**Subject: magazine loader for bare circuit boards**

We build complete surface-mount lines for electronics factories. We need a PCB magazine loader for the head of each line. It takes in a full rack, feeds the boards one by one to the next machine and hands back the empty rack. We expect to buy 200 a year.

The boards are bare, 50 to 250 mm wide and up to 350 mm long. Our racks measure 355 x 320 x 563 mm, the 320 lying along their travel. They have 50 slots at 10 mm pitch, the lowest 34 mm above the underside. A rack weighs about 6 kg empty and up to 100 kg when filled with boards in carriers. Racks arrive by trolley and must go in and out on the same side, at right angles to the line.

Boards leave at 900 mm, adjustable by 50 mm up and down, with SMEMA signals. The next conveyor has an open nose 60 mm long that may reach into your machine. A jammed board must not be pushed with more than 50 N. A rack change may take 40 s. Expect 15,000 racks a year for five years, in dry, heated halls.

The place is 1,100 mm wide along the racks' path, 1,150 mm deep along the line and 1,900 mm high, lamp included. One waiting rack is enough; a second is welcome if it fits. Without racks the machine may weigh 210 kg. Supply is 220 V single-phase, 300 W, and air at 4 to 6 bar. An emergency stop must stop every drive and release the air.

We can pay 4,500 euros each. We know you as a sheet-metal and machine-building shop. At this number there is no money for moulds or press tools, and for one inexpensive die at most. Your coating oven takes pieces up to 1.5 m.

The designer's answer:

## What the racks and the line demand

To bring all 50 slots to 900 mm, the rack's underside must travel from 900 - 34 - 490 = 376 mm to 866 mm. The lift must also meet an infeed and an outfeed. It carries a 100 kg rack and a carriage estimated at 31 kg: 131 x 9.81 = 1,285 N.

The other load cases are:
- a rack rolling on, with all its weight near the platform's outer end
- a board jammed in the top slot of a light rack
- the lift driven onto its end buffers

## Where a full and an empty rack can stand

| Question | Chosen | Alternative | Why it loses |
|---|---|---|---|
| Two rack lanes | one above the other | side by side | a second 408 mm lane makes the machine over 1,400 deep; 1,150 allowed |
| Second waiting rack | none | behind the first | 960 + 320 = 1,280 wide; 1,100 allowed |
| | | on a third deck | 272 + 2 x 650 + 563 = 2,135 high; 1,900 allowed |
| Lift guides | two, behind the rack | four, around it | two more guides outside the conveyor and a second screw cost more |
| Lift drive | ball screw with brake | sliding screw | at 30 mm/s, the slowest that keeps 40 s, it needs 1,285 x 0.030 / 0.35 = 110 W; gearhead and belt leave 95 of the motor's 120 |
| Pusher | rodless air cylinder | electric axis | needs its own driver and force control; pressure limits an air cylinder |

Full racks enter below, with chain tops at 272 mm. Empty ones leave above, at 922 mm. A waiting rack reaches 835 mm and the upper motor's bearer starts at 840 mm, so that motor is a small 15 W one, set sideways. The top board goes first and the lift works upward, ending near the outfeed.

## Lifting 100 kg from one side

Two 30 mm hardened shafts guide four flanged ball bushes in two yokes. Bush centres are 141 mm apart and the rack's centre is 253 mm from the shafts. Taking the carriage's weight there too, each bush carries 1,285 x 253 / 141 / 2 = 1,150 N against a rating of 1,570 N. Life is (1,570 / 1,150)³ x 50 = 127 km, or about 97,000 racks at 1.3 m each.

While a rack rolls on, the lift stands still and a bush sees about 1,670 N. The bushes' static rating must be confirmed when ordering.

The carriage plate is 15 mm steel, 340 mm wide. The rack's 202 N m bends it between arms and lower yoke by 202,000 x 111 / (206,000 x 95,600) = 0.0011 rad, or 0.4 mm at the outer tie. Aluminium would give three times that. The guides bend as well, so each end level has its own adjustable sensor. Past these, rubber buffers take a stall under full load: (2,400 + 1,285) / (2 x 290 N/mm) = 6.4 mm, of 11 mm free.

The motor gives 2.1 N m at 450 rpm after its gearhead. A 24:40 belt and a screw of 10 mm lead turn this into 45 mm/s and 2.1 x 40/24 x 0.96 x 2π / 0.010 x 0.9 = 1,900 N. The 1 N m brake holds 1 x 3 x 40/24 = 5 N m at the screw; the load asks for 2.0.

No encoder is needed. A fork sensor reads a bar with one notch for each slot: one edge slows the lift, the next stops it.

Through an open top, someone could reach the moving lift. A folded guard covers the shaft there. Its underside is at 1,505 mm; a raised rack reaches 922 + 563 = 1,485, and 15 more with the buffers fully squeezed.

## Moving racks across

All three conveyors are one module: two 06B chains on plastic strips, between extruded rails that guide the rack with 1.5 mm of play a side. A full rack drags about 981 x 0.15 = 150 N. A 25 W gear motor gives 4.2 x 24/20 x 0.96 = 4.8 N m, which is 210 N at the chains' 22.9 mm radius, at 83 mm/s.

When the platform leaves, a sprung stop rises 16 mm above the chains, so a waiting rack can't run into the open shaft. The returning platform presses it down.

## Pushing a board without breaking it or tipping the rack

The tip waits 5 mm clear of the platform's near rail, which rises past line height. It travels 420 mm, ending 2 mm past the point where the next conveyor's nose begins. A 15 mm bore gives 177 mm² x 0.25 MPa = 44 N at 2.5 bar. The pusher's own regulator is sealed and locked there, as one with a knob could be turned up to 4 bar and 70 N. Seals and throttles take an estimated 25 N, and sliding a 1.9 kg carrier about 6. The 12 x 8 mm push bar, 450 mm out with its tip, buckles only near 430 N.

A jam in the top slot puts 44 x 0.524 = 23 N m on the rack. A nearly empty rack resists with only 10, so it would tip. Two air clamps of 188 N on its base add 188 x (0.234 + 0.114) = 65 N m about the far chain.

The pusher slides 245 mm across on two rods, to suit the board's width.

Its box overhangs the base by 520 mm. On the base's four feet alone, an estimated 450 N on the box's front edge would tip the empty machine. So two more feet stand 35 mm behind that edge, on outriggers of 40 x 80 mm tube. With 1,000 N on one foot, its tube bends under 1,000 x 485 / 13,960 = 35 N/mm², little for S235. The outriggers are welded to the front wall, but its 1.5 mm sheet alone can't hold the pull at their lower edge, 1,000 x 485 / 80 = 6,100 N. A strap of 30 x 5 mm under each one carries this into the base's tube, at 6,100 / 150 = 41 N/mm². These two feet are turned down last, until they carry.

## Materials and processes at 200 a year

| Pieces | Material | Process and what it asks |
|---|---|---|
| Frame tubes, posts, sills | S235, 3 mm wall | sawn, drilled in jigs, welded; rivet nuts, as 3 mm holds few threads |
| Walls, tray, hood, top guard, console | DC01, mostly 1.5 and 2 mm | laser cut, some of them folded |
| Brackets, box side walls; outriggers' ends | S235, 3 mm | laser cut, folded; laser cut |
| Conveyor rails | 6063-T6 | extruded with the one die, then milled |
| Yokes, arms, chain beds | 6061-T6 | sawn or laser cut, then milled or drilled |
| Lift end plates, ties, outriggers' straps | S235 flat bar | sawn; guide and bearing seats bored in one set-up |
| Conveyor shafts, bearing housing | C45 | turned |
| Rack stop | S355, 5 mm | laser cut, folded |
| Wear strips; fingers, pusher tip | HDPE; acetal | sawn; milled |
| Lid, end guard | acrylic | laser cut; the guard's tabs bent hot |

Rails, yokes, arms and chain beds together hold about 6.6 dm³. In steel they would add 6.6 x 5.15 = 34 kg and take 197 kg past the limit of 210.

The price decides on plain AC gear motors, one conveyor module, the notched bar and bought screws, bushes and cylinders.

## Wiring, air and the stop circuit

The console holds the PLC, the lift's inverter and an interface board for SMEMA. Two cables and an air tube follow the lift in an energy chain; fixed leads run in clips and bushed holes. The stop button, lid switch and final limits are wired in series with the main contactor and the dump valve, past the PLC; it can bridge only the final limits, to free the lift.

## Building and servicing it

1. Weld the frame, set its nuts, weld on the walls and then the outriggers, and coat it in one piece, 1,275 mm tall and 986 deep.
2. Build the lift on a bench, lay shims on the shelves for its head plate and slide it in from the left.
3. Fit the lower conveyor, the brackets and the upper conveyor.
4. Hang the pusher box and the console, then fit air parts and covers.

A conveyor rail comes off for a new belt. The lift's belt is changed only with the carriage down on its buffers, because the brake holds through it.

## Check against the brief

| Target | Verdict |
|---|---|
| Boards 50 to 250 x 350; given rack; same-side exchange; one waiting rack | met: the boards' middles lie at most 100 mm apart and the pusher slides 245; the rails leave 358 mm for the rack's 355; racks enter and leave on the conveyor side, and one waits below |
| 100 kg rack | by calculation the lift has 1,900 N for 1,285 and the chains 210 N for 150; the bushes' static rating is to be confirmed |
| 900 ± 50 mm | met; at the top 17 mm of the M16 stem is still engaged |
| SMEMA; 60 mm nose | nose met, about 52 needed; signals to be tested |
| Jam force 50 N | steady push 44 N, with the regulator locked at 2.5 bar; the first impact at 250 mm/s is to be tested |
| Rack change 40 s | about 31 s: 10 s of transfers, 18 s of lifting, 3 s of creep; to be timed |
| 75,000 racks | bushes 97,000 by calculation; strips, chains, belts and the pusher's 3.75 million strokes to be tested |
| 1,100 x 1,150 x 1,900 mm | met as drawn: about 960 with the hanging plug, 1,020 over the exit sensor's lead, 1,730 with feet raised; the missing light curtain and guards have yet to find room in what is left |
| 210 kg | about 197 estimated; to be weighed |
| 220 V, 300 W | to be measured |
| Air 4 to 6 bar | met; regulated to 4 at most, and the clamps need about a fifth of their force |
| Emergency stop | provided in the circuit; to be tested |
| Dry, heated halls | met: paint, zinc and blackening are enough where nothing gets wet |
| 200 a year, one die, 1.5 m oven | met: no piece needs a mould or press tool, only the rails need a die, and the largest coated piece is 1,275 mm tall |
| 4,500 euros | not shown; the choices above serve it, but parts and work must be costed before release |

Two needs are missed, and both concern people's safety:
- If the lift's belt breaks, the brake no longer holds the load. The ball screw needs a power-off brake of its own, with the same 5 N m, that also falls in when the belt breaks on the move. We have to work out how a break is sensed, how far a full rack drops before the brake grips, and whether 5 N m still catch it then.
- The conveyor side and the windows in the front and rear walls stay open, so the moving lift can be reached there. This needs our risk assessment, a light curtain across the conveyors' outer ends that stops the lift, and fixed guards: along the conveyors' sides and over them, and at the windows around the boards' way. We have to work out the curtain's distance from the lift, and the gap that the next conveyor's nose needs in the rear window.

The model below doesn't have these two changes. It isn't released until they are in and size, weight, watts and price are added up with them; about 13 kg are left.

design.py (build123d, millimetres) builds the pieces and their assembly, and ends with product, the parts list, where each made piece names the folder of its shop programs. Its other words: bodies: what moves as one, the first standing still; joins: how the copies of a body hold; joints: a tree, each at 0 in the pose drawn; stops: copies that meet at the end of a range; loops: pins that close a linkage; couples: gears, screws, belts and cables; followers: pushed along until they touch; springs: their two ends; cables: drawn only; order: each copy with the way it comes from, and how far; show: about six seconds of the product at work; along: threaded on before the wire is fixed; carries: the load of its use; yearly: how many are made in a year; spec: the ratings, loads, sizes and flows of such a product; drives: what moves each axis; tools: tool points with their payload. Part 1 of 6:

FILE: design.py
"""PCB magazine loader, 250L frame type. x: path of the racks, y: path of the boards, z: up."""

import math

from build123d import *


# ---------------------------------------------------------------- shop standards
X, Y, Z = Vector(1, 0, 0), Vector(0, 1, 0), Vector(0, 0, 1)
LOW = (Align.CENTER, Align.CENTER, Align.MIN)
CUT = Mode.SUBTRACT
SIDES = (-1, 1)
PITCH = {3: 0.5, 4: 0.7, 5: 0.8, 6: 1, 8: 1.25, 10: 1.5, 16: 2}
CLEAR = {3: 3.4, 4: 4.5, 5: 5.5, 6: 6.6, 8: 9, 10: 11, 16: 17}
CAP_HEAD = {3: 5.5, 4: 7, 5: 8.5, 6: 10}
COUNTERBORE = {3: 6.5, 4: 8, 5: 10}
SUNK_HEAD = 2.24  # of the thread's diameter, ISO 10642
LEAD_IN = 0.5
SKIN, SHEET, PLATE = 1.5, 2, 3  # the three gauges that are bent, each to an inner radius of one thickness
TAPPED_PLATE = 4  # holds an M4 thread by itself
RIVET_NUT, RIVET_SINK = {4: (6.1, 10.5, 5), 5: (7.1, 11.5, 6), 6: (9.1, 13, 6.5)}, 0.8  # for tube walls: hole, length and thread as set; depth of the head
CLINCH_NUT, STANDOFF_HOLE = {3: (4.2, 6.3, 1.5), 4: (5.4, 7.9, 2), 6: (8.7, 11, 4)}, {3: 4.2, 4: 7.1}  # for sheet: hole, body and height
WASHER, SPACER = (6.4, 12, 1.6), (5.3, 10, 12)  # for M6 and for M5: bore, outside, length

# ---------------------------------------------------------------- frame
BASE_L, DEPTH, TOWER_W, COLUMN_W = 890, 480, 508, 137
BASE_Z, DECK_Z, TOP_Z = 120, 200, 1390
MID = DEPTH / 2
BASE_W, BASE_H = 40, DECK_Z - BASE_Z
POST, TUBE_WALL, TUBE_R = 30, 3, 4
POST_H = TOP_Z - POST - DECK_Z
POST_X = (POST / 2, COLUMN_W - POST / 2, TOWER_W - POST / 2)
POST_Y = (SKIN + POST / 2, DEPTH - SKIN - POST / 2)
INSIDE = MID - SKIN - POST  # from the middle to the inner faces of the posts and of the base's side tubes
WINDOW_W = TOWER_W - POST - COLUMN_W
FRONT_SILL_Z, REAR_SILL_Z = 805, 842  # lower edges of the two windows
SILL_Z = (716, FRONT_SILL_Z - POST / 2)  # the two tubes that carry the pusher box
FOOT_D, FOOT_H, FOOT_STEM = 70, 20, 170  # M16 stem: sets the line height to 900 +- 50, with 17 still in its block
FOOT_IN, FOOT_HALF = 18, 221
OUTRIGGER_X, OUTRIGGER_Y = (173, 453), -485  # their feet, under the front of the pusher box
OUTRIGGER_L, STRAP, STRAP_Y = FOOT_IN - OUTRIGGER_Y, (30, 90, 5), -19  # a strap joins each one to the base's tube from below; its middle
FEET = [(x, MID + s * FOOT_HALF) for x in (FOOT_IN, BASE_L - FOOT_IN) for s in SIDES] + [(x, OUTRIGGER_Y) for x in OUTRIGGER_X]
FOOT_BLOCK = (28, 34, 20)
SHELF, SHELF_T, SHELF_L, SHELF_X, SHIM = 40, 6, 116, 61, (84, 24)
COVER_Z = (215, TOP_Z - 3)  # service cover
COVER_SCREW_Z = (260, 800, 1330)
VENT_Z, VENT_PITCH, VENTS = 1200, 16, 8
GUARD_Z, GUARD_LIP = (995, TOP_Z - POST - 2), 18  # inner cover of the column
GUARD_PLAY = 0.5  # a side, so that it slides in between the coated posts
GUARD_HALF = INSIDE - GUARD_PLAY
GUARD_SCREW_X, GUARD_SCREW_Z, BELT_GUARD = 126, (1020, 1320), (28, 406)
ROOF_SCREWS = [(x, y) for x in (POST_X[0], POST_X[1] - 7) for y in POST_Y]
TOP_GUARD_X, TOP_GUARD_HALF, TOP_GUARD_FOOT, TOP_GUARD_H = COLUMN_W + 2, 210, 238, 115  # a raised rack reaches 95 above the frame, and 110 with the buffers squeezed
TOP_GUARD_SCREWS = [(x, y) for x in (165, 460) for y in POST_Y]
HARNESS_HOLE, HARNESS_AT = 40, (68, 770)  # from the console into the column
WIRE_HOLE = 14
AIR_HOLE_AT, SPARE_HOLE_AT = (68, 550), (181, 226)
COLUMN_CLIPS = {96.5: (280, 480), 52: (1000, 1230), 73: (1000, 1230)}  # x and heights, on the back of the front wall
DUCT_HOLE, BASE_DUCT, DECK_DUCT = 16, (58, 160), (461, 775)  # bushed cable ways to the two fixed conveyors, y and z
RISER_CLIPS, SILL_CLIPS = (340, 560, 780, 1030), (205, 300, 415)  # on the inside of the rear wall: up to the head plate, and along under the sill
DROP_X, DROP_CLIPS, DROP_LANES = 72, (850, 1030), (3, -1.6, -4.8)  # on the same wall, for the three leads that come down behind the count sensor
LINK, LINK_WALL, LINK_PITCH, LINK_RUNS = (15, 31), (2.5, 3), 20, (20, 7, 1)  # energy chain 10 x 25: outside, walls; links down, in the bow and up
LOOP_Z, LOOP_END, LOOP_SCREWS = 690, (12.5, 32), (42, 56)  # its fixed pivot; from a pivot to both ends of the connector's body, and to its screws
LOOP_R = LINK_PITCH / 2 / math.sin(math.pi / 2 / LINK_RUNS[1])

# ---------------------------------------------------------------- magazine rack
RACK_W, RACK_L, RACK_H, RACK_PLATE = 320, 355, 563, 20
SLOTS, SLOT_PITCH, SLOT_FIRST, SLOT_H, SLOT_DEPTH = 50, 10, 34, 5, 3
RACK_POST, RACK_POST_AT = (20, 14), (145, 168)
RACK_WALL, RACK_WALL_X = 14, (7, 121)  # the walls' slotted faces
RACK_X, RACK_LIFT_X = 725, 308  # its middle on the lower conveyor and on the platform
LINE_Z = 900  # SMEMA line height

# ---------------------------------------------------------------- conveyor, from the inner end of its rails, under its ties
LIFT_TRAVEL = 650
RAIL_L, RAIL_H, RAIL_W, RAIL_WEB, RAIL_FLANGE = BASE_L - TOWER_W, 85, 25, 14, 12
RAIL_GROOVES, GROOVE_W, GROOVE_DEPTH = (20, 46, 72), 3, 1.5
RAIL_IN = RACK_L / 2 + 1.5  # guides the rack
RAIL_OUT = RAIL_IN + RAIL_W
WEB_IN = RAIL_OUT - RAIL_WEB
PLATFORM_X = TOWER_W - 5 - RAIL_L
TIE_W, TIE_L, TIE_T = 30, 390, 5
TIE_X = (TIE_W / 2, RAIL_L - 25)  # the platform's outer tie passes the screws of the rack stop
RAIL_SCREW_Y, MOUNT_Y = 185, 145
CHAIN_PITCH, CHAIN_LINKS, CHAIN_H, CHAIN_W, CHAIN_ROLLER = 9.525, 78, 8.2, 13.5, 6.35  # ISO 06B-1
CHAIN_Y, CHAIN_TOP = 169, 72
SPROCKET_TEETH, SPROCKET_T, SPROCKET_OD, SPROCKET_HUB, SPROCKET_L = 15, 5.3, 49.3, 30, 25
CHAIN_R = CHAIN_PITCH / 2 / math.sin(math.pi / SPROCKET_TEETH)
CHAIN_SPAN = (CHAIN_LINKS - SPROCKET_TEETH) / 2 * CHAIN_PITCH
SHAFT_X, SHAFT_Z = (35, 35 + CHAIN_SPAN), 45  # drive shaft, idler shaft
SHAFT_D, SHAFT_KEY, KEY_L, SPROCKET_KEY_Y, PULLEY_KEY_Y = 12, 4, 16, 158, 119
SHAFT_KEYS = (-SPROCKET_KEY_Y, PULLEY_KEY_Y, SPROCKET_KEY_Y)
IDLER_D, IDLER_RING, IDLER_BOSS, IDLER_L = 15, 25, (34, 11), 25  # the idler shaft stands still, and its sprockets have their own bearings
IDLER_SINK, TAKE_UP = (22, 8), 9.5  # counterbore of its screws, and their travel in it: one pitch, which is two links of chain
KEY_DEPTH = {4: (2.5, 1.8), 5: (3, 2.3)}  # DIN 6885, in shaft and hub
B6000, B6003, B7204 = (10, 26, 8), (17, 35, 10), (20, 47, 14)  # bore, outside, width
BEARING_SEAT, BEARING_DEPTH = B6000[1], B6000[2] + 0.3  # H7, so that the rails slide on and off; deeper than the ring, so that the ties can't pinch them
BEARING_WINDOW, BEARING_RELIEF = 22, 1.2
RAIL_FLARE, RAIL_NOTCH, RAIL_NOTCH_X = (25, 5), (13, 7), 295  # lead-in for the rack at both ends; way for a cable under the rear rail
STRIP_X, STRIP_W, STRIP_T, BED_H = (67, 303), 42, 4, 20  # wear strip, and the bar under it
STRIP_TOP = CHAIN_TOP - CHAIN_H
BED_SCREW_X, BED_SCREW_Z, STRIP_SCREW_Y = (95, 185, 275), 54, 183
PAN_X, PAN_HALF, PAN_SKIRT = (60, RAIL_L - 4), 160, 25  # centre plate
PAN_SCREW_X, PAN_SCREW_Y = (80, 290), 154
PAN_SCREWS = [(x, s * PAN_SCREW_Y) for x in PAN_SCREW_X for s in SIDES]
LIP_X, LIP_RISE, LIP_ANGLE, LIP_BRIM = (350, 400), 20, 50, 16  # start and fold; ramp; flat brim
LIP_CORNER = 6
LIP_SCREWS = [(363, s * 80) for s in SIDES]
EYE_X, EYE_Y, EYE_BODY, EYE_SCREW, EYE_WINDOW = 6, (75, 126), (12, 20, 45), 6, (12, 30)  # rack sensors on their ties, lower and upper; both look past the windows of the rack's base
BELT_PITCH, BELT_BACK, BELT_LAND, BELT_TOOTH = 5, 1.17, 0.57, 1.9  # HTD 5M
PULLEY_HUB_L, PULLEY_FLANGE, SET_SCREW_L = 8, 1.5, 6
DECK_BELT, DECK_BELT_W = (24, 20, 50), 15  # teeth: driven pulley, motor pulley, belt
BEARER_Y, BEARER_T, BEARER_H = 100, 10, 20
MOTOR_Z, MOTOR_OFFSET, MOTOR_SHAFT, MOTOR_SHAFT_L, MOTOR_FLAT = 26, 15, 10, 32, 4.2  # the gear motors' shafts
FULL_MOTOR = {"frame": 80, "bolts": 66.5, "lengths": (42, 85), "way": -Z, "head": (92, 82)}  # 25 W, for full racks; way: from its shaft to its middle
EMPTY_MOTOR = {"frame": 70, "bolts": 58, "lengths": (42, 80), "way": X, "head": (90, 72)}  # 15 W, for empty racks, and low enough for a rack to pass under it
TENSION = 5  # travel of a motor in its slots
BRACKET_TOP, BRACKET_DROP, BRACKET_SEAT, BRACKET_LIP = DECK_Z + LIFT_TRAVEL, 306, 110, 32
BRACKET_ARC, BRACKET_ARC_AT, BRACKET_CORNER = 378, (397, -413), 12
BRACKET_SCREW_Y, BRACKET_SCREW_Z = 18, (-40, -160, -280)
P_CLIP, P_CLIP_SCREW = (6, 10, 1.2), 11  # cable, width, band; from the cable to the screw
SEAT_DUCT_X, SEAT_LANE, BEARER_CLIP = 45, DECK_DUCT[0] - MID + 4, (228, 12)  # the upper motor's cable, over the rear bracket's seat and along the bearer
SEAT_SCREWS = [(150, SEAT_LANE - P_CLIP_SCREW), (245, SEAT_LANE - P_CLIP_SCREW), (RAIL_NOTCH_X + P_CLIP_SCREW, 150)]

# ---------------------------------------------------------------- rack stop at the lower conveyor's inner end, as the platform holds it down
GATE_Y, GATE_W, GATE_T, GATE_Z, GATE_LIP, GATE_BEND = 190, 60, 5, (72, 268), 24, 10
GATE_TRAVEL, GATE_SCREW_Z = (-16, 20), (138, 182)
GATE_SLEEVE, GATE_WASHER = (6.4, 10, GATE_T + 0.5), (6.4, 18, 1.6)
GATE_TOE, GATE_TOE_Y, GATE_WING = 33, (-60, -35), 22  # reaches under the platform's outer tie; height of the wing that it hangs from
SPRING_Y, SPRING_Z, SPRING_OUT, SPRING_POST = -40, (78, 168), 14, 4  # its posts, and its distance from the cross tube
SPRING_D, SPRING_WIRE, SPRING_COILS, SPRING_FREE = 10, 1.1, 30, 50  # 0.7 N/mm: 11 N with the stop raised, which weighs 5.2 N
SPRING_FITTED = SPRING_Z[1] - SPRING_Z[0] - SPRING_POST

# ---------------------------------------------------------------- lift, about the ball screw's axis
LIFT_X, GUIDE_Y, GUIDE_D, GUIDE_SEAT = 55, 130, 30, 3
END_PLATE_T, END_PLATE_L, FOOT_PLATE_X, HEAD_PLATE_W = 15, 410, (-45, 35), 100
FOOT_PLATE_TOP, HEAD_PLATE_Z = DECK_Z + END_PLATE_T, 1100
HEAD_PLATE_TOP = HEAD_PLATE_Z + END_PLATE_T
GUIDE_L = HEAD_PLATE_Z - FOOT_PLATE_TOP + 2 * GUIDE_SEAT
ANCHOR_Y, FOOT_ANCHOR_X, HEAD_ANCHOR = 186, (-33, 12), 30
HEAD_ANCHOR_X = [SHELF_X - LIFT_X + s * HEAD_ANCHOR for s in SIDES]
BUFFER_Y, BUFFER_D, BUFFER_H, BUFFER_STUD, OVERTRAVEL = 62, 50, 35, 10, 4
YOKE_W, YOKE_L, YOKE_T, YOKE_Z = 80, 340, 30, (254, 381)
YOKE_SCREW_Y = (-85, -45, 45, 85)
BUSH_D, BUSH_L, BUSH_FLANGE, BUSH_FLANGE_T, BUSH_PCD, BUSH_SINK = 45, 64, 74, 10, 60, 6.1  # LMF30
SCREW_D, SCREW_LEAD, SCREW_END, SCREW_PASSAGE = 25, 10, 15, 32
BEARING_FLOAT, FOOT_THROAT, HOUSING_PLAY = 0.5, 30, 0.03
NUT_D, NUT_L, NUT_FLANGE, NUT_FLANGE_T, NUT_FLATS, NUT_PCD = 40, 85, 62, 12, 48, 51  # DIN 69051
HOUSING_D, HOUSING_FLANGE, HOUSING_FLANGE_T, HOUSING_LIP, HOUSING_THROAT, HOUSING_PCD, CAP_T = 58, 88, 10, 6, 40, 72, 5
HOUSING_TOP = HEAD_PLATE_TOP + HOUSING_FLANGE_T
SCREW_SHOULDER = HOUSING_TOP - 2 * B7204[2]
LOCK_NUT = (32, 10.5)
LIFT_PULLEY_Z, LIFT_BELT, LIFT_BELT_W, LIFT_KEY, LIFT_KEY_L = 1137, (40, 24, 70), 15, 5, 22
PILLAR_D, PILLAR_H, PILLAR_AT = 14, 54, (38, 55)
MOTOR_PLATE, MOTOR_PLATE_Z = (100, 136, 5), HEAD_PLATE_TOP + PILLAR_H
HOIST_FRAME, HOIST_OFFSET, HOIST_BOLTS, HOIST_LENGTHS = 90, 18, 73.5, (65, 115, 30)  # gearhead, motor, brake
CARRIAGE_X, CARRIAGE_T, CARRIAGE_Z = LIFT_X + YOKE_W / 2, 15, (130, YOKE_Z[1] + YOKE_T)
CARRIAGE_FACE = CARRIAGE_X + CARRIAGE_T
CARRIAGE_WINDOW, CARRIAGE_WINDOW_AT, HOME_HOLE = (70, 50), (115, 335), 16
ARM_T, ARM_ROOT, ARM_TIP, ARM_L, ARM_SCREW_Z = 20, DECK_Z - CARRIAGE_Z[0], 30, 390, (141, 175)
CLAMP_Y, CLAMP_BODY, CLAMP_Z, CLAMP_STROKE = 60, (25, 62, 78), 207, 20  # twin-rod cylinder, bore 20
CLAMP_RODS, CLAMP_HEAD_T, CLAMP_SCREW, CLAMP_SCREW_Z, FINGER_SCREW = 14, 10, 24, 40, 20
CLAMP_HEAD_Z = CLAMP_Z + CLAMP_BODY[2] + 1 + CLAMP_STROKE
CLAMP_REACH = 16  # the pad meets the rack with stroke in hand
FINGER_L, FINGER_W, FINGER_T, FINGER_PAD = 48, 56, 10, 9  # ends short of the rack's wall, as set for a board 250 wide
RACK_Z = DECK_Z + CHAIN_TOP
STOP_W, STOP_H, STOP_SCREW = 40, 20, 13
STOP_L, STOP_Z = RACK_LIFT_X - RACK_W / 2 - CARRIAGE_FACE, RACK_Z + 11
VALVE_BODY, VALVE_SCREWS, CLAMP_VALVE_Z = (64, 27, 18), ((-15, -9), (15, 9)), 362
FLAG_L, FLAG_H, FLAG_LEG, FLAG_SCREW_Y = 80, 42, 42, (142, 156)
FORK_X, FORK_SCREW, FORK_GAP = 18, 16, 7
COUNT_X, COUNT_Z, COUNT_TOOTH, COUNT_SCREW_X, COUNT_SCREW_Z = (84, 120), (340, 918), 10, 115, (353, 887, 906)
PROX_D, PROX_L, PROX_GAP, PROX_NUT, PROX_HOLE = 8, 35, 1.5, 4, 8.5  # inductive sensor M8 x 1
LIMIT_X, LIMIT_Z, LIMIT_SCREW_Z, LIMIT_SENSOR_X, LIMIT_TRIM = (6, 60), (228, 960), (330, 860), 45, 8
FINAL_LIMIT = 2  # past each conveyor's level; from creep speed the lift stops within 0.2
FLAG_Z = YOKE_Z[0] + YOKE_T / 2
HUB, HUB_SCREW, HEAD_HUB_AT, CARRIAGE_HUB_AT = (36, 76, 16), 31, (-31, 110), (56, 332.5)  # junction boxes for the sensors
HUB_PORTS, HUB_PLUG = [(a * 9, b * 18) for a in SIDES for b in (-1, 0, 1)], (10, 30)  # IEC 61076-2-104, M8
# The lift slows 0.7 s after the flag covers a position sensor, and stops when the flag uncovers it; its leading edge trips the final limit.
LIMITS = [(LIMIT_SENSOR_X, FLAG_Z + end + s * edge) for s, end in ((-1, 0), (1, LIFT_TRAVEL)) for edge in (-FLAG_H / 2, FLAG_H / 2 + FINAL_LIMIT)]

# ---------------------------------------------------------------- pusher box, about its middle at the front wall
BOX_X, BOX_W, BOX_L, TRAY_Z, TRAY_SKIRT = 313, 370, 520, 736, 30
TRAY_HOLE, TRAY_HOLES = 28, [(s * 100, y) for s in SIDES for y in (-448, -32)]
BOX_SCREW_X = 153  # into the sills
EAR_PLATE, EAR_PLATE_OFFSET = (36, 28, 10), 6  # reaches from the screw to the ear's bend
CHEEK_HALF, CHEEK_H, CHEEK_FOOT, CHEEK_EAR = BOX_W / 2 - 1, 106, 28, 45
CHEEK_SCREW_X, CHEEK_SCREW_Y = 169, (-475, -260, -45)
HOOD_Z, HOOD_TOP, HOOD_R, HOOD_HALF, HOOD_TONGUE = 825, 932, 16, CHEEK_HALF + SKIN, (-143, 163, 28)
HOOD_SCREW_Y, HOOD_SCREW_Z, TONGUE_LIP = (-400, -80), 833, 12
BEZEL_SIDE, BEZEL_TOP, BEZEL_R = 16, 20, 10
LID_W, LID_L, LID_T, LID_Y, LID_PLAY, LEDGE = 278, 425, 4, -248, 1, 12
LID_R, LID_KEY = 3, 15  # the corner at the magnet is rounder, so the lid drops in one way only
HANDLE_L, HANDLE_W, HANDLE_H, HANDLE_SCREW = 110, 20, 32, 46
REED, REED_X, REED_Y = (28, 14, 8), -105, (-37, -56)  # switch, magnet
PANE_T, PANE_TAB, PANE_Y = 3, (22, 56), 2 - BOX_L
PANE_STOP, PANE_PLAY = (280, 16), 1  # backs the pane's top edge
ROD_D, ROD_Y, ROD_Z = 12, (-460, -160), 801
ROD_L, ROD_STUD_L = 2 * (CHEEK_HALF - PLATE), 12
PUSH_VALVE_AT, PUSH_VALVE_DROP, TRAY_CLIP_AT = (0, -250), 8, (180, -140)  # under the tray

# ---------------------------------------------------------------- pusher, about the push bar's line
PUSHER_X, CENTRING, STROKE = 213, (-20, 225), 420  # the tip ends over the next conveyor, whose nose reaches in over the rear sill to 5 from the platform
SLIDE_X, SLIDE_Y, SLIDE_Z, SLIT, SLIDE_PLAY = (-40, 9), (-20, 32), (-22, 13), 2, 0.1  # about the rod
SLIDE_SCREW_Y, KNOB_AT, SLIDE_HINGE = (12, 25), (-1, -13), 3
SLIDE_BUSH, CROSS_SLIT_X, PINCH_AT = (ROD_D, 21, 30), -9, (-25, -16)  # LM12
BEAM_W, BEAM_H, BEAM_Z = 20, 25, ROD_Z + SLIDE_Z[1]
BEAM_L, BEAM_Y = STROKE + 83, -484
CHEEK_T, END_X, END_H, END_SCREW_Z = 8, (-49, 11), 51, (6, 18)
GUIDE_RAIL, GUIDE_BLOCK, GUIDE_H, GUIDE_HOLES, GUIDE_PITCH, GUIDE_SCREWS = (12, 470, 8), (27, 45.4, 10), 13, 19, 25, (2, 6, 10, 14, 18)  # size 12 profile rail
BLOCK_THREAD = 3.5  # depth of the four M3 threads in a size 12 block
CARRIER_Z, CARRIER_Y = BEAM_Z + BEAM_H + GUIDE_H, BEAM_Y + (BEAM_L - STROKE) / 2
SLIDER, TUBE_D, COVER, COVER_SCREW, PORT_HOLE = (35, 57, 35), 16.6, (34, 25, 13), 11.5, 13  # rodless cylinder, bore 15, and its end covers
DRIVE_PIN, FLOAT = (5, 10), (1.5, 1)  # shoulder screws in the slider; their float in the carrier, across and up
CYLINDER_X, CYLINDER_Z = -32, CARRIER_Z - FLOAT[1] - SLIDER[2] / 2
CARRIER_X, CARRIER_L, CARRIER_T = (-52, 14), 44, 7
PUSH_SENSOR_Z, PUSH_SENSOR_IN = CARRIER_Z + 5, (BEAM_L - STROKE - CARRIER_L) / 2 - PROX_GAP  # faces the carrier, above the rail's steel
END_SENSOR, END_SENSOR_Y, END_SENSOR_SCREWS = (6, 30, 18), -12, [(y, 15) for y in (-14, -22)]  # flat, on the beam's side under the guide block
BLOCK_SCREWS = [(a * 10, b * 10) for a in SIDES for b in SIDES]
DRIVE_PINS = [(CYLINDER_X + s * 10, 0) for s in SIDES]
BAR_W, BAR_H, BAR_Z, BAR_SCREW = 12, 8, LINE_Z - 2, 12
TIP_Y, TIP_W, TIP_L, TIP_H, TIP_GROOVE, TIP_PLAY = 31, 24, 14, 10, 3, 0.2  # the tip waits clear of the platform's rail
BAR_Y = (CARRIER_Y - CARRIER_L / 2, TIP_Y - TIP_L + TIP_GROOVE)
COLLAR_D, COLLAR_L = 22, 12
CLIP_Y, CLIP_MIDDLE = (-380, -290, -200), 6

# ---------------------------------------------------------------- console
CONSOLE_W, CONSOLE_L, CONSOLE_Z, CONSOLE_TOP, CONSOLE_FLAT, PANEL_ANGLE, CONSOLE_LIP = 121, 445, 578, 1118, 70, 20, 22
KNEE_Z = CONSOLE_TOP - (CONSOLE_W - CONSOLE_FLAT) / math.tan(math.radians(PANEL_ANGLE))
CONSOLE_SLOT, CONSOLE_SLOTS = (20, 8), [(19, 923), (101, 923), (19, 674), (60, 674), (101, 674)]
CONSOLE_SCREWS = [(39, 620), (39, 1070), (98, 620), (98, 950)]
DOOR_SCREWS = [(y, z) for y in (-400, -45) for z in (CONSOLE_Z + 13, CONSOLE_TOP - 13)]
SWITCH_Y, STOP_Y, SCREEN_Y, BUTTON_HOLE, COLLAR_PLATE = -360, -262, -120, 22.5, (60, 1)
SCREEN, SCREEN_GLASS, SCREEN_CUTOUT, SCREEN_CLIP_Z = (138, 86, 5), (124, 72), (132, 80), -14
GLANDS, LEAD_HOLE_AT = [(50, -120), (92, -150)], (55, -70)  # mains cord, SMEMA lead; leads of the pusher box
STANDOFF_L, GLAND_HOLE = 10, 16.5
CHASSIS_X = CONSOLE_W - STANDOFF_L - TAPPED_PLATE  # the electrical plate and all on it
CHASSIS_Y, CHASSIS_Z, CHASSIS = -230, 775, (390, 340)
CHASSIS_SCREWS = [(a * 180, b * 160) for a in SIDES for b in SIDES]
DIN_L, DIN_W, DIN_H, DIN_ROWS, DIN_SCREW = 380, 35, 7.5, (100, -100), 175  # EN 60715 top-hat rail
BREAKER, CONTACTOR, SUPPLY, PLC = [(x, DIN_ROWS[0], *case) for x, *case in ((150, 36, 84, 76, 2), (105, 45, 76, 84, 4), (45, 53, 90, 58, 4), (-75, 150, 90, 82, 20))]  # place, case, poles
INVERTER, RELAYS, TERMINALS = [(x, DIN_ROWS[1], *case) for x, *case in ((135, 68, 128, 85, 8), (18, 96, 76, 66, 8), (-100, 130, 48, 46, 16))]
CAPACITORS = [(x, 0) for x in (84, 52, 20)]
EARTH_AT, LUG, LUG_REACH, LOCK_WASHER = (-161, -4), (8, 1.6, 4.2), 14, (4.1, 7.6, 0.9)  # lug: palm width, palm thickness, barrel
STUD, FRAME_EARTH_AT, DOOR_EARTH_AT = (10, 5.5, 1), (42, 700), (-170, 735)  # weld stud M4: length and flange; a washer seats the lug above that flange
PCB, PCB_CORNER, PCB_AT, PCB_SPACER = (80, 50, 1.6), 2, (-40, 0), 8
PCB_SCREWS, PCB_SOCKETS = [(a * 35, b * 20) for a in SIDES for b in SIDES], ((-22, 18), (-22, -18))  # sockets: to the PLC, to the line

# ---------------------------------------------------------------- fittings
LAMP_AT, LAMP_TOP, LAMP_D, LAMP_PCD = (60, 60), 1680, 50, 54
LAMP_LEVELS = (98, 158, 212)  # tops of socket, pole and body above the roof
REGULATOR_AT, REGULATOR_SCREWS = (205, -32, 447), [(s * 9, 72) for s in SIDES]
DIAL_D, DIAL_TICKS, LAMP_FLUTES = 35, 11, 30
DUMP_VALVE_AT, TRIM_AT, TRIM_BODY = (222, 600), (320, 672), (44, 27, 18)  # on the front wall under the tray: dump valve, and the pusher's own regulator
EXIT_X, EXIT_L, EXIT_LEG, EXIT_SET = 318, 40, (25, 40), (-20, 95)  # knob and sensor go under the middle of any board, between the next conveyor's rails
EXIT_RAIL_X, EXIT_RAIL_END, EXIT_SLOT, SLOT_NUT = (258, 458), 10, 6.2, (16, 10, 4)
EXIT_Z = REAR_SILL_Z + SPACER[2] + PLATE
EXIT_SCREW_X = (EXIT_RAIL_X[0] + EXIT_RAIL_END, EXIT_RAIL_X[1] - EXIT_RAIL_END)
EXIT_EYE_T, EXIT_HOLE_AT = 9, (365, 750)
PLUG_AT = (-8, -170, 255)


# ================================================================ modelling helpers
def aim(at, way, across=None):
    """The place at a point, with its z axis along way."""
    return Location(Plane(origin=at, x_dir=across, z_dir=way))


def ring(diameter, angles):
    return [(diameter / 2 * math.cos(math.radians(a)), diameter / 2 * math.sin(math.radians(a))) for a in angles]


def block(x0, x1, y0, y1, z0, z1, mode=Mode.ADD):
    with Locations(((x0 + x1) / 2, (y0 + y1) / 2, (z0 + z1) / 2)):
        Box(abs(x1 - x0), abs(y1 - y0), abs(z1 - z0), mode=mode)


def pegs(points, way, d, length, mode=Mode.ADD):
    with Locations(*[aim(p, way) for p in points]):
        Cylinder(d / 2, length, align=LOW, mode=mode)


def holes(points, way, d, depth):
    pegs(points, way, d, depth, CUT)


def cones(points, way, d0, d1, depth):
    with Locations(*[aim(p, way) for p in points]):
        Cone(d0 / 2, d1 / 2, depth, align=LOW, mode=CUT)


def blind_threads(points, way, size, depth):
    """Tapped to depth, and drilled two pitches further."""
    core, drilled = round(size - PITCH[size], 1), depth + 2 * PITCH[size]
    holes(points, way, size, depth)
    holes(points, way, core, drilled)
    cones([Vector(p) + way * drilled for p in points], way, core, 0, 0.3 * core)


def counterbores(points, way, size, depth, sink):
    holes(points, way, CLEAR[size], depth)
    holes(points, way, COUNTERBORE[size], sink)


def countersinks(points, way, size, depth):
    holes(points, way, CLEAR[size], depth)
    cones(points, way, SUNK_HEAD * size, size, (SUNK_HEAD - 1) * size / 2)


def seats(points, way, d, depth):
    """A fitting bore with its lead-in."""
    holes(points, way, d, depth)
    cones(points, way, d + 2 * LEAD_IN, d, LEAD_IN)


def shape(plane, points):
    with BuildSketch(plane, mode=Mode.PRIVATE) as sketch:
        with BuildLine():
            Polyline(*points, close=True)
        make_face()
    return sketch.sketch


def spun(points):
    """Revolves a half section, given as radius and height, about z."""
    revolve(shape(Plane.XZ, points), Axis.Z)


def box_tube(plane, w, h, length):
    with BuildSketch(plane, mode=Mode.PRIVATE) as section:
        RectangleRounded(w, h, TUBE_R)
        RectangleRounded(w - 2 * TUBE_WALL, h - 2 * TUBE_WALL, TUBE_R - TUBE_WALL, mode=CUT)
    extrude(section.sketch, amount=length)


def folded(plane, points, t, r=None):
    """The section of a folded sheet. The points follow one face; the metal lies to their left."""
    r = r or t
    path = [Vector(p) for p in points]
    ways = [(b - a).normalized() for a, b in zip(path, path[1:])]
    lefts = [Z.cross(w) for w in ways]
    other = [p + (a + b) * (t / (1 + a.dot(b))) for p, a, b in zip(path, lefts[:1] + lefts, lefts + lefts[-1:])]
    with BuildSketch(plane, mode=Mode.PRIVATE) as section:
        with BuildLine():
            Polyline(*path, *other[::-1], close=True)
        make_face()
        for k in range(1, len(path) - 1):
            outer, inner = (path[k], other[k]) if ways[k - 1].cross(ways[k]).Z > 0 else (other[k], path[k])
            fillet(section.vertices().sort_by_distance(inner)[0], r)
            fillet(section.vertices().sort_by_distance(outer)[0], r + t)
    return section.sketch


def flange(a, b, out, up, height, t, r=None):
    """A square flange along a to b: that line is the outer corner, and the flat sheet ends r + t short of it."""
    r = r or t
    plane = Plane(origin=a, x_dir=out, z_dir=out.cross(up))
    run = Vector(b) - Vector(a)
    extrude(folded(plane, [(-r - 2 * t, 0), (0, 0), (0, height)], t, r), amount=run.length, dir=run.normalized())


def keyway(at, d, width, length):
    """The seat of a round-ended key, facing +x on a shaft along z."""
    with BuildSketch(Plane.YZ.offset(d / 2 - KEY_DEPTH[width][0]), mode=Mode.PRIVATE) as slot:
        with Locations((0, at)):
            SlotOverall(length, width, rotation=90)
    extrude(slot.sketch, amount=width, mode=CUT)


def belt_layout(driven, motor, teeth):
    """Pitch radii, distance between the axes and slant of the runs of a toothed belt."""
    r1, r2 = [n * BELT_PITCH / (2 * math.pi) for n in (driven, motor)]
    span = teeth * BELT_PITCH / 2
    for _ in range(8):
        slant = math.asin((r1 - r2) / span)
        span = (teeth * BELT_PITCH - r1 * (math.pi + 2 * slant) - r2 * (math.pi - 2 * slant)) / (2 * math.cos(slant))
    return r1, r2, span, slant


DECK_BELT_SPAN, LIFT_BELT_SPAN = belt_layout(*DECK_BELT)[2], belt_layout(*LIFT_BELT)[2]
DECK_BELT_TILT = math.degrees(math.asin((SHAFT_Z - MOTOR_Z) / DECK_BELT_SPAN))
MOTOR_X = SHAFT_X[0] + DECK_BELT_SPAN * math.cos(math.radians(DECK_BELT_TILT))
HOIST_Y = -LIFT_BELT_SPAN - HOIST_OFFSET
HOIST_SCREWS = [(a * HOIST_BOLTS / 2, b * HOIST_BOLTS / 2) for a in SIDES for b in SIDES]
PILLARS = [(a * PILLAR_AT[0], b * PILLAR_AT[1]) for a in SIDES for b in SIDES]
DIAGONALS = (45, 135, 225, 315)
BUSH_SCREWS = [(x, s * GUIDE_Y + y) for s in SIDES for x, y in ring(BUSH_PCD, DIAGONALS)]
NUT_SCREWS = ring(NUT_PCD, (0, 45, 135, 180, 225, 315))
HOUSING_SCREWS = ring(HOUSING_PCD, DIAGONALS)
LAMP_SCREWS = ring(LAMP_PCD, DIAGONALS)
LOOP_X, LOOP_LOW = CARRIAGE_X + CARRIAGE_T / 2 - 2 * LOOP_R, LOOP_Z - LINK_RUNS[0] * LINK_PITCH
LOOP_END_Z, LOOP_Y = LOOP_LOW + LINK_RUNS[2] * LINK_PITCH, MID - (INSIDE + YOKE_L / 2) / 2  # midway between the front posts and the carriage
GUIDE_HOLE_Y = [BEAM_Y + BEAM_L / 2 + (k - (GUIDE_HOLES - 1) / 2) * GUIDE_PITCH for k in range(GUIDE_HOLES)]
PANEL = Plane(origin=((CONSOLE_W + CONSOLE_FLAT) / 2, 0, (CONSOLE_TOP + KNEE_Z) / 2), x_dir=Y, z_dir=X.rotate(Axis.Y, -PANEL_ANGLE))


# ================================================================ welded frame
def nut_seats(points, way, size):
    """Countersunk holes for rivet nuts, in one wall of a tube."""
    hole = RIVET_NUT[size][0]
    holes(points, way, hole, TUBE_WALL)
    cones(points, way, hole + 2 * RIVET_SINK, hole, RIVET_SINK)


def base_end_tube():
    """Closes an end of the base and takes two feet; +x is inward."""
    with BuildPart() as tube:
        box_tube(Plane.XZ.offset(SKIN - MID), BASE_W, BASE_H, DEPTH - 2 * SKIN)
        holes([(FOOT_IN - BASE_W / 2, s * FOOT_HALF, BASE_H / 2) for s in SIDES], -Z, CLEAR[16], BASE_H)
    return tube.part


def make_column_end_tube():
    with BuildPart() as tube:
        add(base_end_tube())
        nut_seats([(LIFT_X + FOOT_ANCHOR_X[0] - BASE_W / 2, s * ANCHOR_Y, BASE_H / 2) for s in SIDES], -Z, 6)
    return tube.part


def make_conveyor_end_tube():
    with BuildPart() as tube:
        add(base_end_tube())
        nut_seats([(RAIL_L - TIE_X[1] - BASE_W / 2, s * MOUNT_Y, BASE_H / 2) for s in SIDES], -Z, 6)
    return tube.part


def make_base_side_tube():
    """As narrow as the posts, so that the platform's rails pass it when the buffers are squeezed."""
    with BuildPart() as tube:
        box_tube(Plane.YZ, POST, BASE_H, BASE_L - 2 * BASE_W)
    return tube.part


def make_lift_cross_tube():
    with BuildPart() as tube:
        box_tube(Plane.XZ.offset(-INSIDE), BASE_W, BASE_H, 2 * INSIDE)
        nut_seats([(LIFT_X + FOOT_ANCHOR_X[1] - 1.5 * BASE_W, s * ANCHOR_Y, BASE_H / 2) for s in SIDES], -Z, 6)
    return tube.part


def make_conveyor_cross_tube():
    with BuildPart() as tube:
        box_tube(Plane.XZ.offset(-INSIDE), BASE_W, BASE_H, 2 * INSIDE)
        nut_seats([(TIE_X[0] - BASE_W / 2, s * MOUNT_Y, BASE_H / 2) for s in SIDES], -Z, 6)
        holes([(-BASE_W / 2, BASE_DUCT[0] - MID, BASE_DUCT[1] - BASE_Z - BASE_H / 2)], X, DUCT_HOLE, BASE_W)
        nut_seats([(-BASE_W / 2, GATE_Y - MID, z - BASE_Z - BASE_H / 2) for z in GATE_SCREW_Z], X, 6)
        nut_seats([(-BASE_W / 2, GATE_Y + SPRING_Y - MID, SPRING_Z[1] - BASE_Z - BASE_H / 2)], X, SPRING_POST)
    return tube.part


def make_foot_block():
    with BuildPart() as nut:
        Box(*FOOT_BLOCK, align=LOW)
        holes([(0, 0, 0)], Z, 16, FOOT_BLOCK[2])
    return nut.part


def make_outrigger():
    """Carries a foot under the front of the pusher box; it runs out along -y from the front wall."""
    with BuildPart() as tube:
        box_tube(Plane.XZ, BASE_W, BASE_H, OUTRIGGER_L)
        holes([(0, OUTRIGGER_Y, BASE_H / 2)], -Z, CLEAR[16], BASE_H)
    return tube.part


def make_outrigger_strap():  # takes the pull at the outrigger's lower edge past the thin wall
    with BuildPart() as strap:
        Box(*STRAP, align=(Align.CENTER, Align.CENTER, Align.MAX))
    return strap.part


def make_outrigger_end():
    with BuildPart() as end:
        with BuildSketch(Plane.XZ):
            RectangleRounded(BASE_W, BASE_H, TUBE_R)
        extrude(amount=PLATE)
    return end.part


def post_threads(face, size, heights, offset=0):
    """Seats for rivet nuts in the wall of a post that looks along face; heights count from the floor."""
    side = X if face.Y else Y
    nut_seats([face * (POST / 2) + side * offset + Z * (z - DECK_Z) for z in heights], -face, size)


def post_duct():
    holes([(-POST / 2, DECK_DUCT[0] - POST_Y[1], DECK_DUCT[1] - DECK_Z)], X, DUCT_HOLE, POST)


def make_front_corner_post():
    with BuildPart() as post:
        box_tube(Plane.XY, POST, POST, POST_H)
        post_threads(-X, 5, COVER_SCREW_Z)
        post_threads(Y, 4, [LOOP_Z + z for z in LOOP_SCREWS], LOOP_X - POST_X[0])
    return post.part


def make_rear_corner_post():
    with BuildPart() as post:
        box_tube(Plane.XY, POST, POST, POST_H)
        post_threads(-X, 5, COVER_SCREW_Z)
        post_threads(-Y, 5, LIMIT_SCREW_Z)
    return post.part


def make_front_column_post():
    with BuildPart() as post:
        box_tube(Plane.XY, POST, POST, POST_H)
        post_threads(Y, 4, GUARD_SCREW_Z, GUARD_SCREW_X - POST_X[1])
    return post.part


def make_rear_column_post():
    with BuildPart() as post:
        box_tube(Plane.XY, POST, POST, POST_H)
        post_threads(-Y, 4, GUARD_SCREW_Z, GUARD_SCREW_X - POST_X[1])
        post_threads(-Y, 4, COUNT_SCREW_Z, COUNT_SCREW_X - POST_X[1])
        post_duct()
    return post.part


def make_front_gate_post():
    with BuildPart() as post:
        box_tube(Plane.XY, POST, POST, POST_H + POST)
        split(bisect_by=Plane(origin=(0, 0, POST_H + POST / 2), z_dir=X - Z))  # mitre to the top beam
        post_threads(X, 6, [BRACKET_TOP + z for z in BRACKET_SCREW_Z], BRACKET_SCREW_Y - POST_Y[0])
    return post.part


def make_rear_gate_post():
    with BuildPart() as post:
        add(mirror(make_front_gate_post(), Plane.XZ, mode=Mode.PRIVATE))
        post_duct()
    return post.part


def make_top_beam():
    with BuildPart() as beam:
        box_tube(Plane.YZ, POST, POST, TOWER_W)
        split(bisect_by=Plane(origin=(POST_X[2], 0, 0), z_dir=Z - X))
        nut_seats([(x, 0, POST / 2) for x, y in (ROOF_SCREWS + TOP_GUARD_SCREWS)[::2]], -Z, 5)
    return beam.part


def make_top_tie():
    with BuildPart() as tie:
        box_tube(Plane.XZ.offset(-INSIDE), POST, POST, 2 * INSIDE)
    return tie.part


def make_front_sill():
    with BuildPart() as sill:
        box_tube(Plane.YZ, POST, POST, WINDOW_W)
        nut_seats([(BOX_X + s * BOX_SCREW_X - COLUMN_W, -POST / 2, 0) for s in SIDES], Y, 6)
    return sill.part


def make_rear_sill():
    with BuildPart() as sill:
        box_tube(Plane.YZ, POST, POST, WINDOW_W)
        nut_seats([(x - COLUMN_W, 0, POST / 2) for x in EXIT_SCREW_X], -Z, 5)
    return sill.part


def make_shelf():  # carries the lift's head plate
    with BuildPart() as shelf:
        section = [(0, 0), (0, SHELF), (SHELF_T, SHELF), (SHELF_T, SHELF_T), (SHELF, SHELF_T), (SHELF, 0)]
        extrude(shape(Plane.YZ, section), amount=SHELF_L / 2, both=True)
        holes([(s * HEAD_ANCHOR, INSIDE - ANCHOR_Y, 0) for s in SIDES], Z, 6, SHELF_T)
    return shelf.part


def make_shim():  # takes up the weldment's error under the head plate; 0.5 to 2.5 thick, as measured
    with BuildPart() as shim:
        with BuildSketch():
            RectangleRounded(*SHIM, 2)
            with GridLocations(2 * HEAD_ANCHOR, 0, 2, 1):
                Circle(CLEAR[6] / 2, mode=CUT)
        extrude(amount=SKIN)
    return shim.part


def wall(sill_z):
    """One flat face of tower and base, from y = 0 to SKIN."""
    with BuildPart() as face:
        outline = [(0, BASE_Z), (BASE_L, BASE_Z), (BASE_L, DECK_Z), (TOWER_W, DECK_Z), (TOWER_W, TOP_Z), (0, TOP_Z)]
        extrude(shape(Plane.XZ, outline), amount=SKIN, dir=Y)
        block(COLUMN_W, COLUMN_W + WINDOW_W, 0, SKIN, sill_z, TOP_Z - POST, CUT)
    return face.part


def make_front_wall():
    with BuildPart() as face:
        add(wall(FRONT_SILL_Z))
        holes([(x, 0, z) for x, z in CONSOLE_SCREWS], Y, CLINCH_NUT[6][0], SKIN)
        holes([(BOX_X + s * BOX_SCREW_X, 0, z) for s in SIDES for z in SILL_Z], Y, CLEAR[8], SKIN)
        holes([(HARNESS_AT[0], 0, HARNESS_AT[1])], Y, HARNESS_HOLE, SKIN)
        holes([(x, 0, z) for x, z in (AIR_HOLE_AT, SPARE_HOLE_AT)], Y, WIRE_HOLE, SKIN)
        holes([(REGULATOR_AT[0] + x, 0, REGULATOR_AT[2] + z) for x, z in REGULATOR_SCREWS], Y, CLEAR[4], SKIN)
        holes([(x + a, 0, z + b) for x, z in (DUMP_VALVE_AT, TRIM_AT) for a, b in VALVE_SCREWS], Y, CLINCH_NUT[3][0], SKIN)
    return face.part


def make_rear_wall():
    with BuildPart() as face:
        add(wall(REAR_SILL_Z))
        holes([(EXIT_HOLE_AT[0], 0, EXIT_HOLE_AT[1])], Y, WIRE_HOLE, SKIN)  # lead of the exit sensor
    return face.part


# ================================================================ covers and brackets of the tower
def make_roof():
    with BuildPart() as roof:
        block(0, COLUMN_W, 0, DEPTH, 0, SHEET)
        holes([(x, y, 0) for x, y in ROOF_SCREWS], Z, CLEAR[5], SHEET)
        holes([(LAMP_AT[0] + x, LAMP_AT[1] + y, 0) for x, y in LAMP_SCREWS], Z, CLINCH_NUT[4][0], SHEET)
        holes([(*LAMP_AT, 0)], Z, TRAY_HOLE, SHEET)
    return roof.part


def make_top_guard():
    """Covers the lift's shaft, and is open toward the conveyors; a raised rack passes under it."""
    half, foot, height = TOP_GUARD_HALF, TOP_GUARD_FOOT, TOP_GUARD_H
    with BuildPart() as guard:
        section = [(-foot, 0), (-half, 0), (-half, height), (half, height), (half, 0), (foot, 0)]
        extrude(folded(Plane.YZ, section, SKIN), amount=TOWER_W - TOP_GUARD_X, dir=X)
        holes([(x - TOP_GUARD_X, y - MID, 0) for x, y in TOP_GUARD_SCREWS], Z, CLEAR[5], SKIN)
    return guard.part


def make_top_guard_end():
    with BuildPart() as end:
        block(0, SKIN, -TOP_GUARD_HALF - SKIN, TOP_GUARD_HALF + SKIN, 0, TOP_GUARD_H + SKIN)
        fillet(end.edges().filter_by(Axis.X).group_by(Axis.Z)[-1], 2 * SKIN)
    return end.part


def make_service_cover():
    with BuildPart() as cover:
        with BuildSketch(Plane.YZ):
            with Locations((0, sum(COVER_Z) / 2)):
                RectangleRounded(DEPTH - 6, COVER_Z[1] - COVER_Z[0], 4)
            with Locations(*[(y - MID, z) for y in POST_Y for z in COVER_SCREW_Z]):
                Circle(CLEAR[6] / 2, mode=CUT)
            with Locations(*[(y, z + k * VENT_PITCH) for y in (-110, 0, 110) for z in (VENT_Z, COVER_Z[0] + 60) for k in range(VENTS)]):
                SlotOverall(80, 5, mode=CUT)  # cooling air for the lift motor
        extrude(amount=-SKIN)
    return cover.part


def make_inner_cover():
    with BuildPart() as cover:
        section = [(-GUARD_LIP, -GUARD_HALF), (0, -GUARD_HALF), (0, GUARD_HALF), (-GUARD_LIP, GUARD_HALF)]
        extrude(folded(Plane.XY.offset(GUARD_Z[0]), section, SKIN), amount=GUARD_Z[1] - GUARD_Z[0], dir=Z)
        holes([(GUARD_SCREW_X - COLUMN_W, -INSIDE, z) for z in GUARD_SCREW_Z], Y, CLEAR[4], 2 * INSIDE)
    return cover.part


def make_belt_guard():  # shuts the gap between inner cover and head plate, under the lift's belt
    with BuildPart() as guard:
        block(-BELT_GUARD[0], 0, -BELT_GUARD[1] / 2, BELT_GUARD[1] / 2, -SKIN, 0)
    return guard.part


def make_front_bracket():
    """Carries the upper conveyor; its origin is the top corner at the post."""
    edge = 2 * PLATE
    with BuildPart() as bracket:
        with BuildSketch(Plane.XZ) as web:
            with Locations((edge, -edge)):
                Rectangle(RAIL_L - edge, BRACKET_DROP - edge, align=(Align.MIN, Align.MAX))
            with Locations(BRACKET_ARC_AT):
                Circle(BRACKET_ARC, mode=CUT)
            fillet(web.vertices().group_by(Axis.X)[-1].sort_by(Axis.Y)[0], BRACKET_CORNER)
            fillet(web.vertices().group_by(Axis.Y)[0].sort_by(Axis.X)[-1], BRACKET_CORNER)
        extrude(amount=-PLATE)
        flange((edge, 0, 0), (RAIL_L, 0, 0), Z, Y, BRACKET_SEAT, PLATE)
        flange((0, 0, -edge - 1), (0, 0, -BRACKET_DROP), -X, Y, BRACKET_LIP, PLATE)
        holes([(0, BRACKET_SCREW_Y, z) for z in BRACKET_SCREW_Z], X, CLEAR[6], PLATE)
        holes([(x, MID - MOUNT_Y, 0) for x in TIE_X], -Z, CLINCH_NUT[6][0], PLATE)
    return bracket.part


def make_rear_bracket():
    with BuildPart() as bracket:
        add(mirror(make_front_bracket(), Plane.XZ, mode=Mode.PRIVATE))
        holes([(0, DECK_DUCT[0] - DEPTH, DECK_DUCT[1] - BRACKET_TOP)], X, DUCT_HOLE + 1, PLATE)
        holes([(SEAT_DUCT_X, DECK_DUCT[0] - DEPTH, 0)], -Z, DUCT_HOLE, PLATE)
        holes([(x, y - MID, 0) for x, y in SEAT_SCREWS], -Z, 4, PLATE)
    return bracket.part


def make_exit_rail():
    with BuildPart() as rail:
        with BuildSketch():
            with Locations((sum(EXIT_RAIL_X) / 2, 0)):
                RectangleRounded(EXIT_RAIL_X[1] - EXIT_RAIL_X[0], POST, 3)
            with Locations((EXIT_X + sum(EXIT_SET) / 2, 0)):
                SlotOverall(EXIT_SET[1] - EXIT_SET[0] + SLOT_NUT[0], EXIT_SLOT, mode=CUT)
            with Locations(*[(x, 0) for x in EXIT_SCREW_X]):
                Circle(CLEAR[5] / 2, mode=CUT)
        extrude(amount=PLATE)
    return rail.part


def make_exit_slide():
    """Holds the sensor that sees a board across the exit; it travels with its knob."""
    with BuildPart() as slide:
        section = [(2 * PLATE, -EXIT_LEG[1]), (2 * PLATE, PLATE), (-EXIT_LEG[0], PLATE)]
        extrude(folded(Plane.YZ, section, PLATE), amount=EXIT_L / 2, both=True)
        holes([(0, -POST_Y[0], 0)], Z, CLEAR[5], PLATE)
        holes([(s * 6, 0, -EXIT_LEG[1] + 12) for s in SIDES], Y, 3, 2 * PLATE)
    return slide.part


# ================================================================ conveyor
def rail_section():
    """Across the extrusion: inward from its outer face, and up."""
    grooves = [p for z in RAIL_GROOVES[::-1] for p in ((0, z + GROOVE_W / 2), (GROOVE_DEPTH, z + 0.5), (GROOVE_DEPTH, z - 0.5), (0, z - GROOVE_W / 2))]
    hollow = [(RAIL_W, RAIL_FLANGE), (RAIL_WEB + 1, RAIL_FLANGE), (RAIL_WEB, RAIL_FLANGE + 1), (RAIL_WEB, RAIL_H - RAIL_FLANGE - 1), (RAIL_WEB + 1, RAIL_H - RAIL_FLANGE), (RAIL_W, RAIL_H - RAIL_FLANGE)]
    return [(0, 1), (1, 0), (RAIL_W, 0), *hollow, (RAIL_W, RAIL_H - 2), (RAIL_W - 2, RAIL_H), (2, RAIL_H), (0, RAIL_H - 2), *grooves]


def rail_flares():
    """The two lines along which the top flange is cut back, each from its narrow to its wide end."""
    length, depth = RAIL_FLARE
    return [((end - s * length, RAIL_W), (end, RAIL_W - depth)) for end, s in zip((0, RAIL_L), SIDES)]

def make_front_rail():
    drive, idler = [(x, SHAFT_Z - TIE_T) for x in SHAFT_X]
    with BuildPart() as rail:
        extrude(shape(Plane.YZ, rail_section()), amount=RAIL_L, dir=X)
        for start, end in rail_flares():
            extrude(shape(Plane.XY.offset(RAIL_H), [start, end, (end[0], RAIL_W)]), amount=RAIL_FLANGE, dir=-Z, mode=CUT)
        seats([(drive[0], RAIL_WEB, drive[1])], -Y, BEARING_SEAT, BEARING_DEPTH)
        holes([(drive[0], RAIL_WEB, drive[1])], -Y, BEARING_WINDOW, BEARING_DEPTH + BEARING_RELIEF)  # clears the inner ring
        holes([(idler[0], 0, idler[1])], Y, *IDLER_SINK)
        with BuildSketch(Plane.XZ):
            with Locations(idler):
                SlotCenterToCenter(TAKE_UP, CLEAR[6])
        extrude(amount=-RAIL_WEB, mode=CUT)
        blind_threads([(x, RAIL_WEB, BED_SCREW_Z - TIE_T) for x in BED_SCREW_X], -Y, 5, 9.5)
        holes([(x, RAIL_OUT - RAIL_SCREW_Y, 0) for x in TIE_X], Z, 5, RAIL_FLANGE)
    return rail.part


def make_rear_rail():
    with BuildPart() as rail:
        add(mirror(make_front_rail(), Plane.XZ, mode=Mode.PRIVATE))
        block(RAIL_NOTCH_X - RAIL_NOTCH[0] / 2, RAIL_NOTCH_X + RAIL_NOTCH[0] / 2, -RAIL_W, 0, 0, RAIL_NOTCH[1], CUT)
    return rail.part


def make_tie():
    with BuildPart() as tie:
        Box(TIE_W, TIE_L, TIE_T, align=LOW)
        countersinks([(0, y, 0) for y in (-RAIL_SCREW_Y, RAIL_SCREW_Y, BEARER_Y + BEARER_T / 2)], Z, 5, TIE_T)
        holes([(0, s * MOUNT_Y, 0) for s in SIDES], Z, CLEAR[6], TIE_T)
        countersinks([(EYE_X, y + s * EYE_SCREW, 0) for y in EYE_Y for s in SIDES], Z, 3, TIE_T)
    return tie.part


def make_conveyor_shaft():
    with BuildPart() as shaft:
        journal, end = B6000[0] / 2, WEB_IN + B6000[2]
        half = [(0, end), (journal - LEAD_IN, end), (journal, end - LEAD_IN), (journal, WEB_IN), (SHAFT_D / 2 - 0.3, WEB_IN), (SHAFT_D / 2, WEB_IN - 0.3)]
        spun(half + [(r, -z) for r, z in half[::-1]])
        for at in SHAFT_KEYS:
            keyway(at, SHAFT_D, SHAFT_KEY, KEY_L)
    return shaft.part


def make_idler_shaft():  # drawn tight between the rails by its two screws
    return round_bar(IDLER_D, 2 * WEB_IN, 6, 15)


def strip_screws(y):
    """A pair of holes at that distance from the conveyor's middle, in the strip's own coordinates."""
    return [(x - sum(STRIP_X) / 2, WEB_IN - y, 0) for x in PAN_SCREW_X]


def make_chain_bed():
    """Carries the loaded run of a chain and the edge of the centre plate; y counts from the rail's web, z from the top."""
    middle = sum(STRIP_X) / 2
    with BuildPart() as bed:
        block(STRIP_X[0] - middle, STRIP_X[1] - middle, 0, STRIP_W, -BED_H, 0)
        holes([(x - middle, 0, BED_SCREW_Z - STRIP_TOP + STRIP_T) for x in BED_SCREW_X], Y, CLEAR[5], STRIP_W)
        holes(strip_screws(PAN_SCREW_Y) + strip_screws(STRIP_SCREW_Y), -Z, 4, BED_H)
    return bed.part
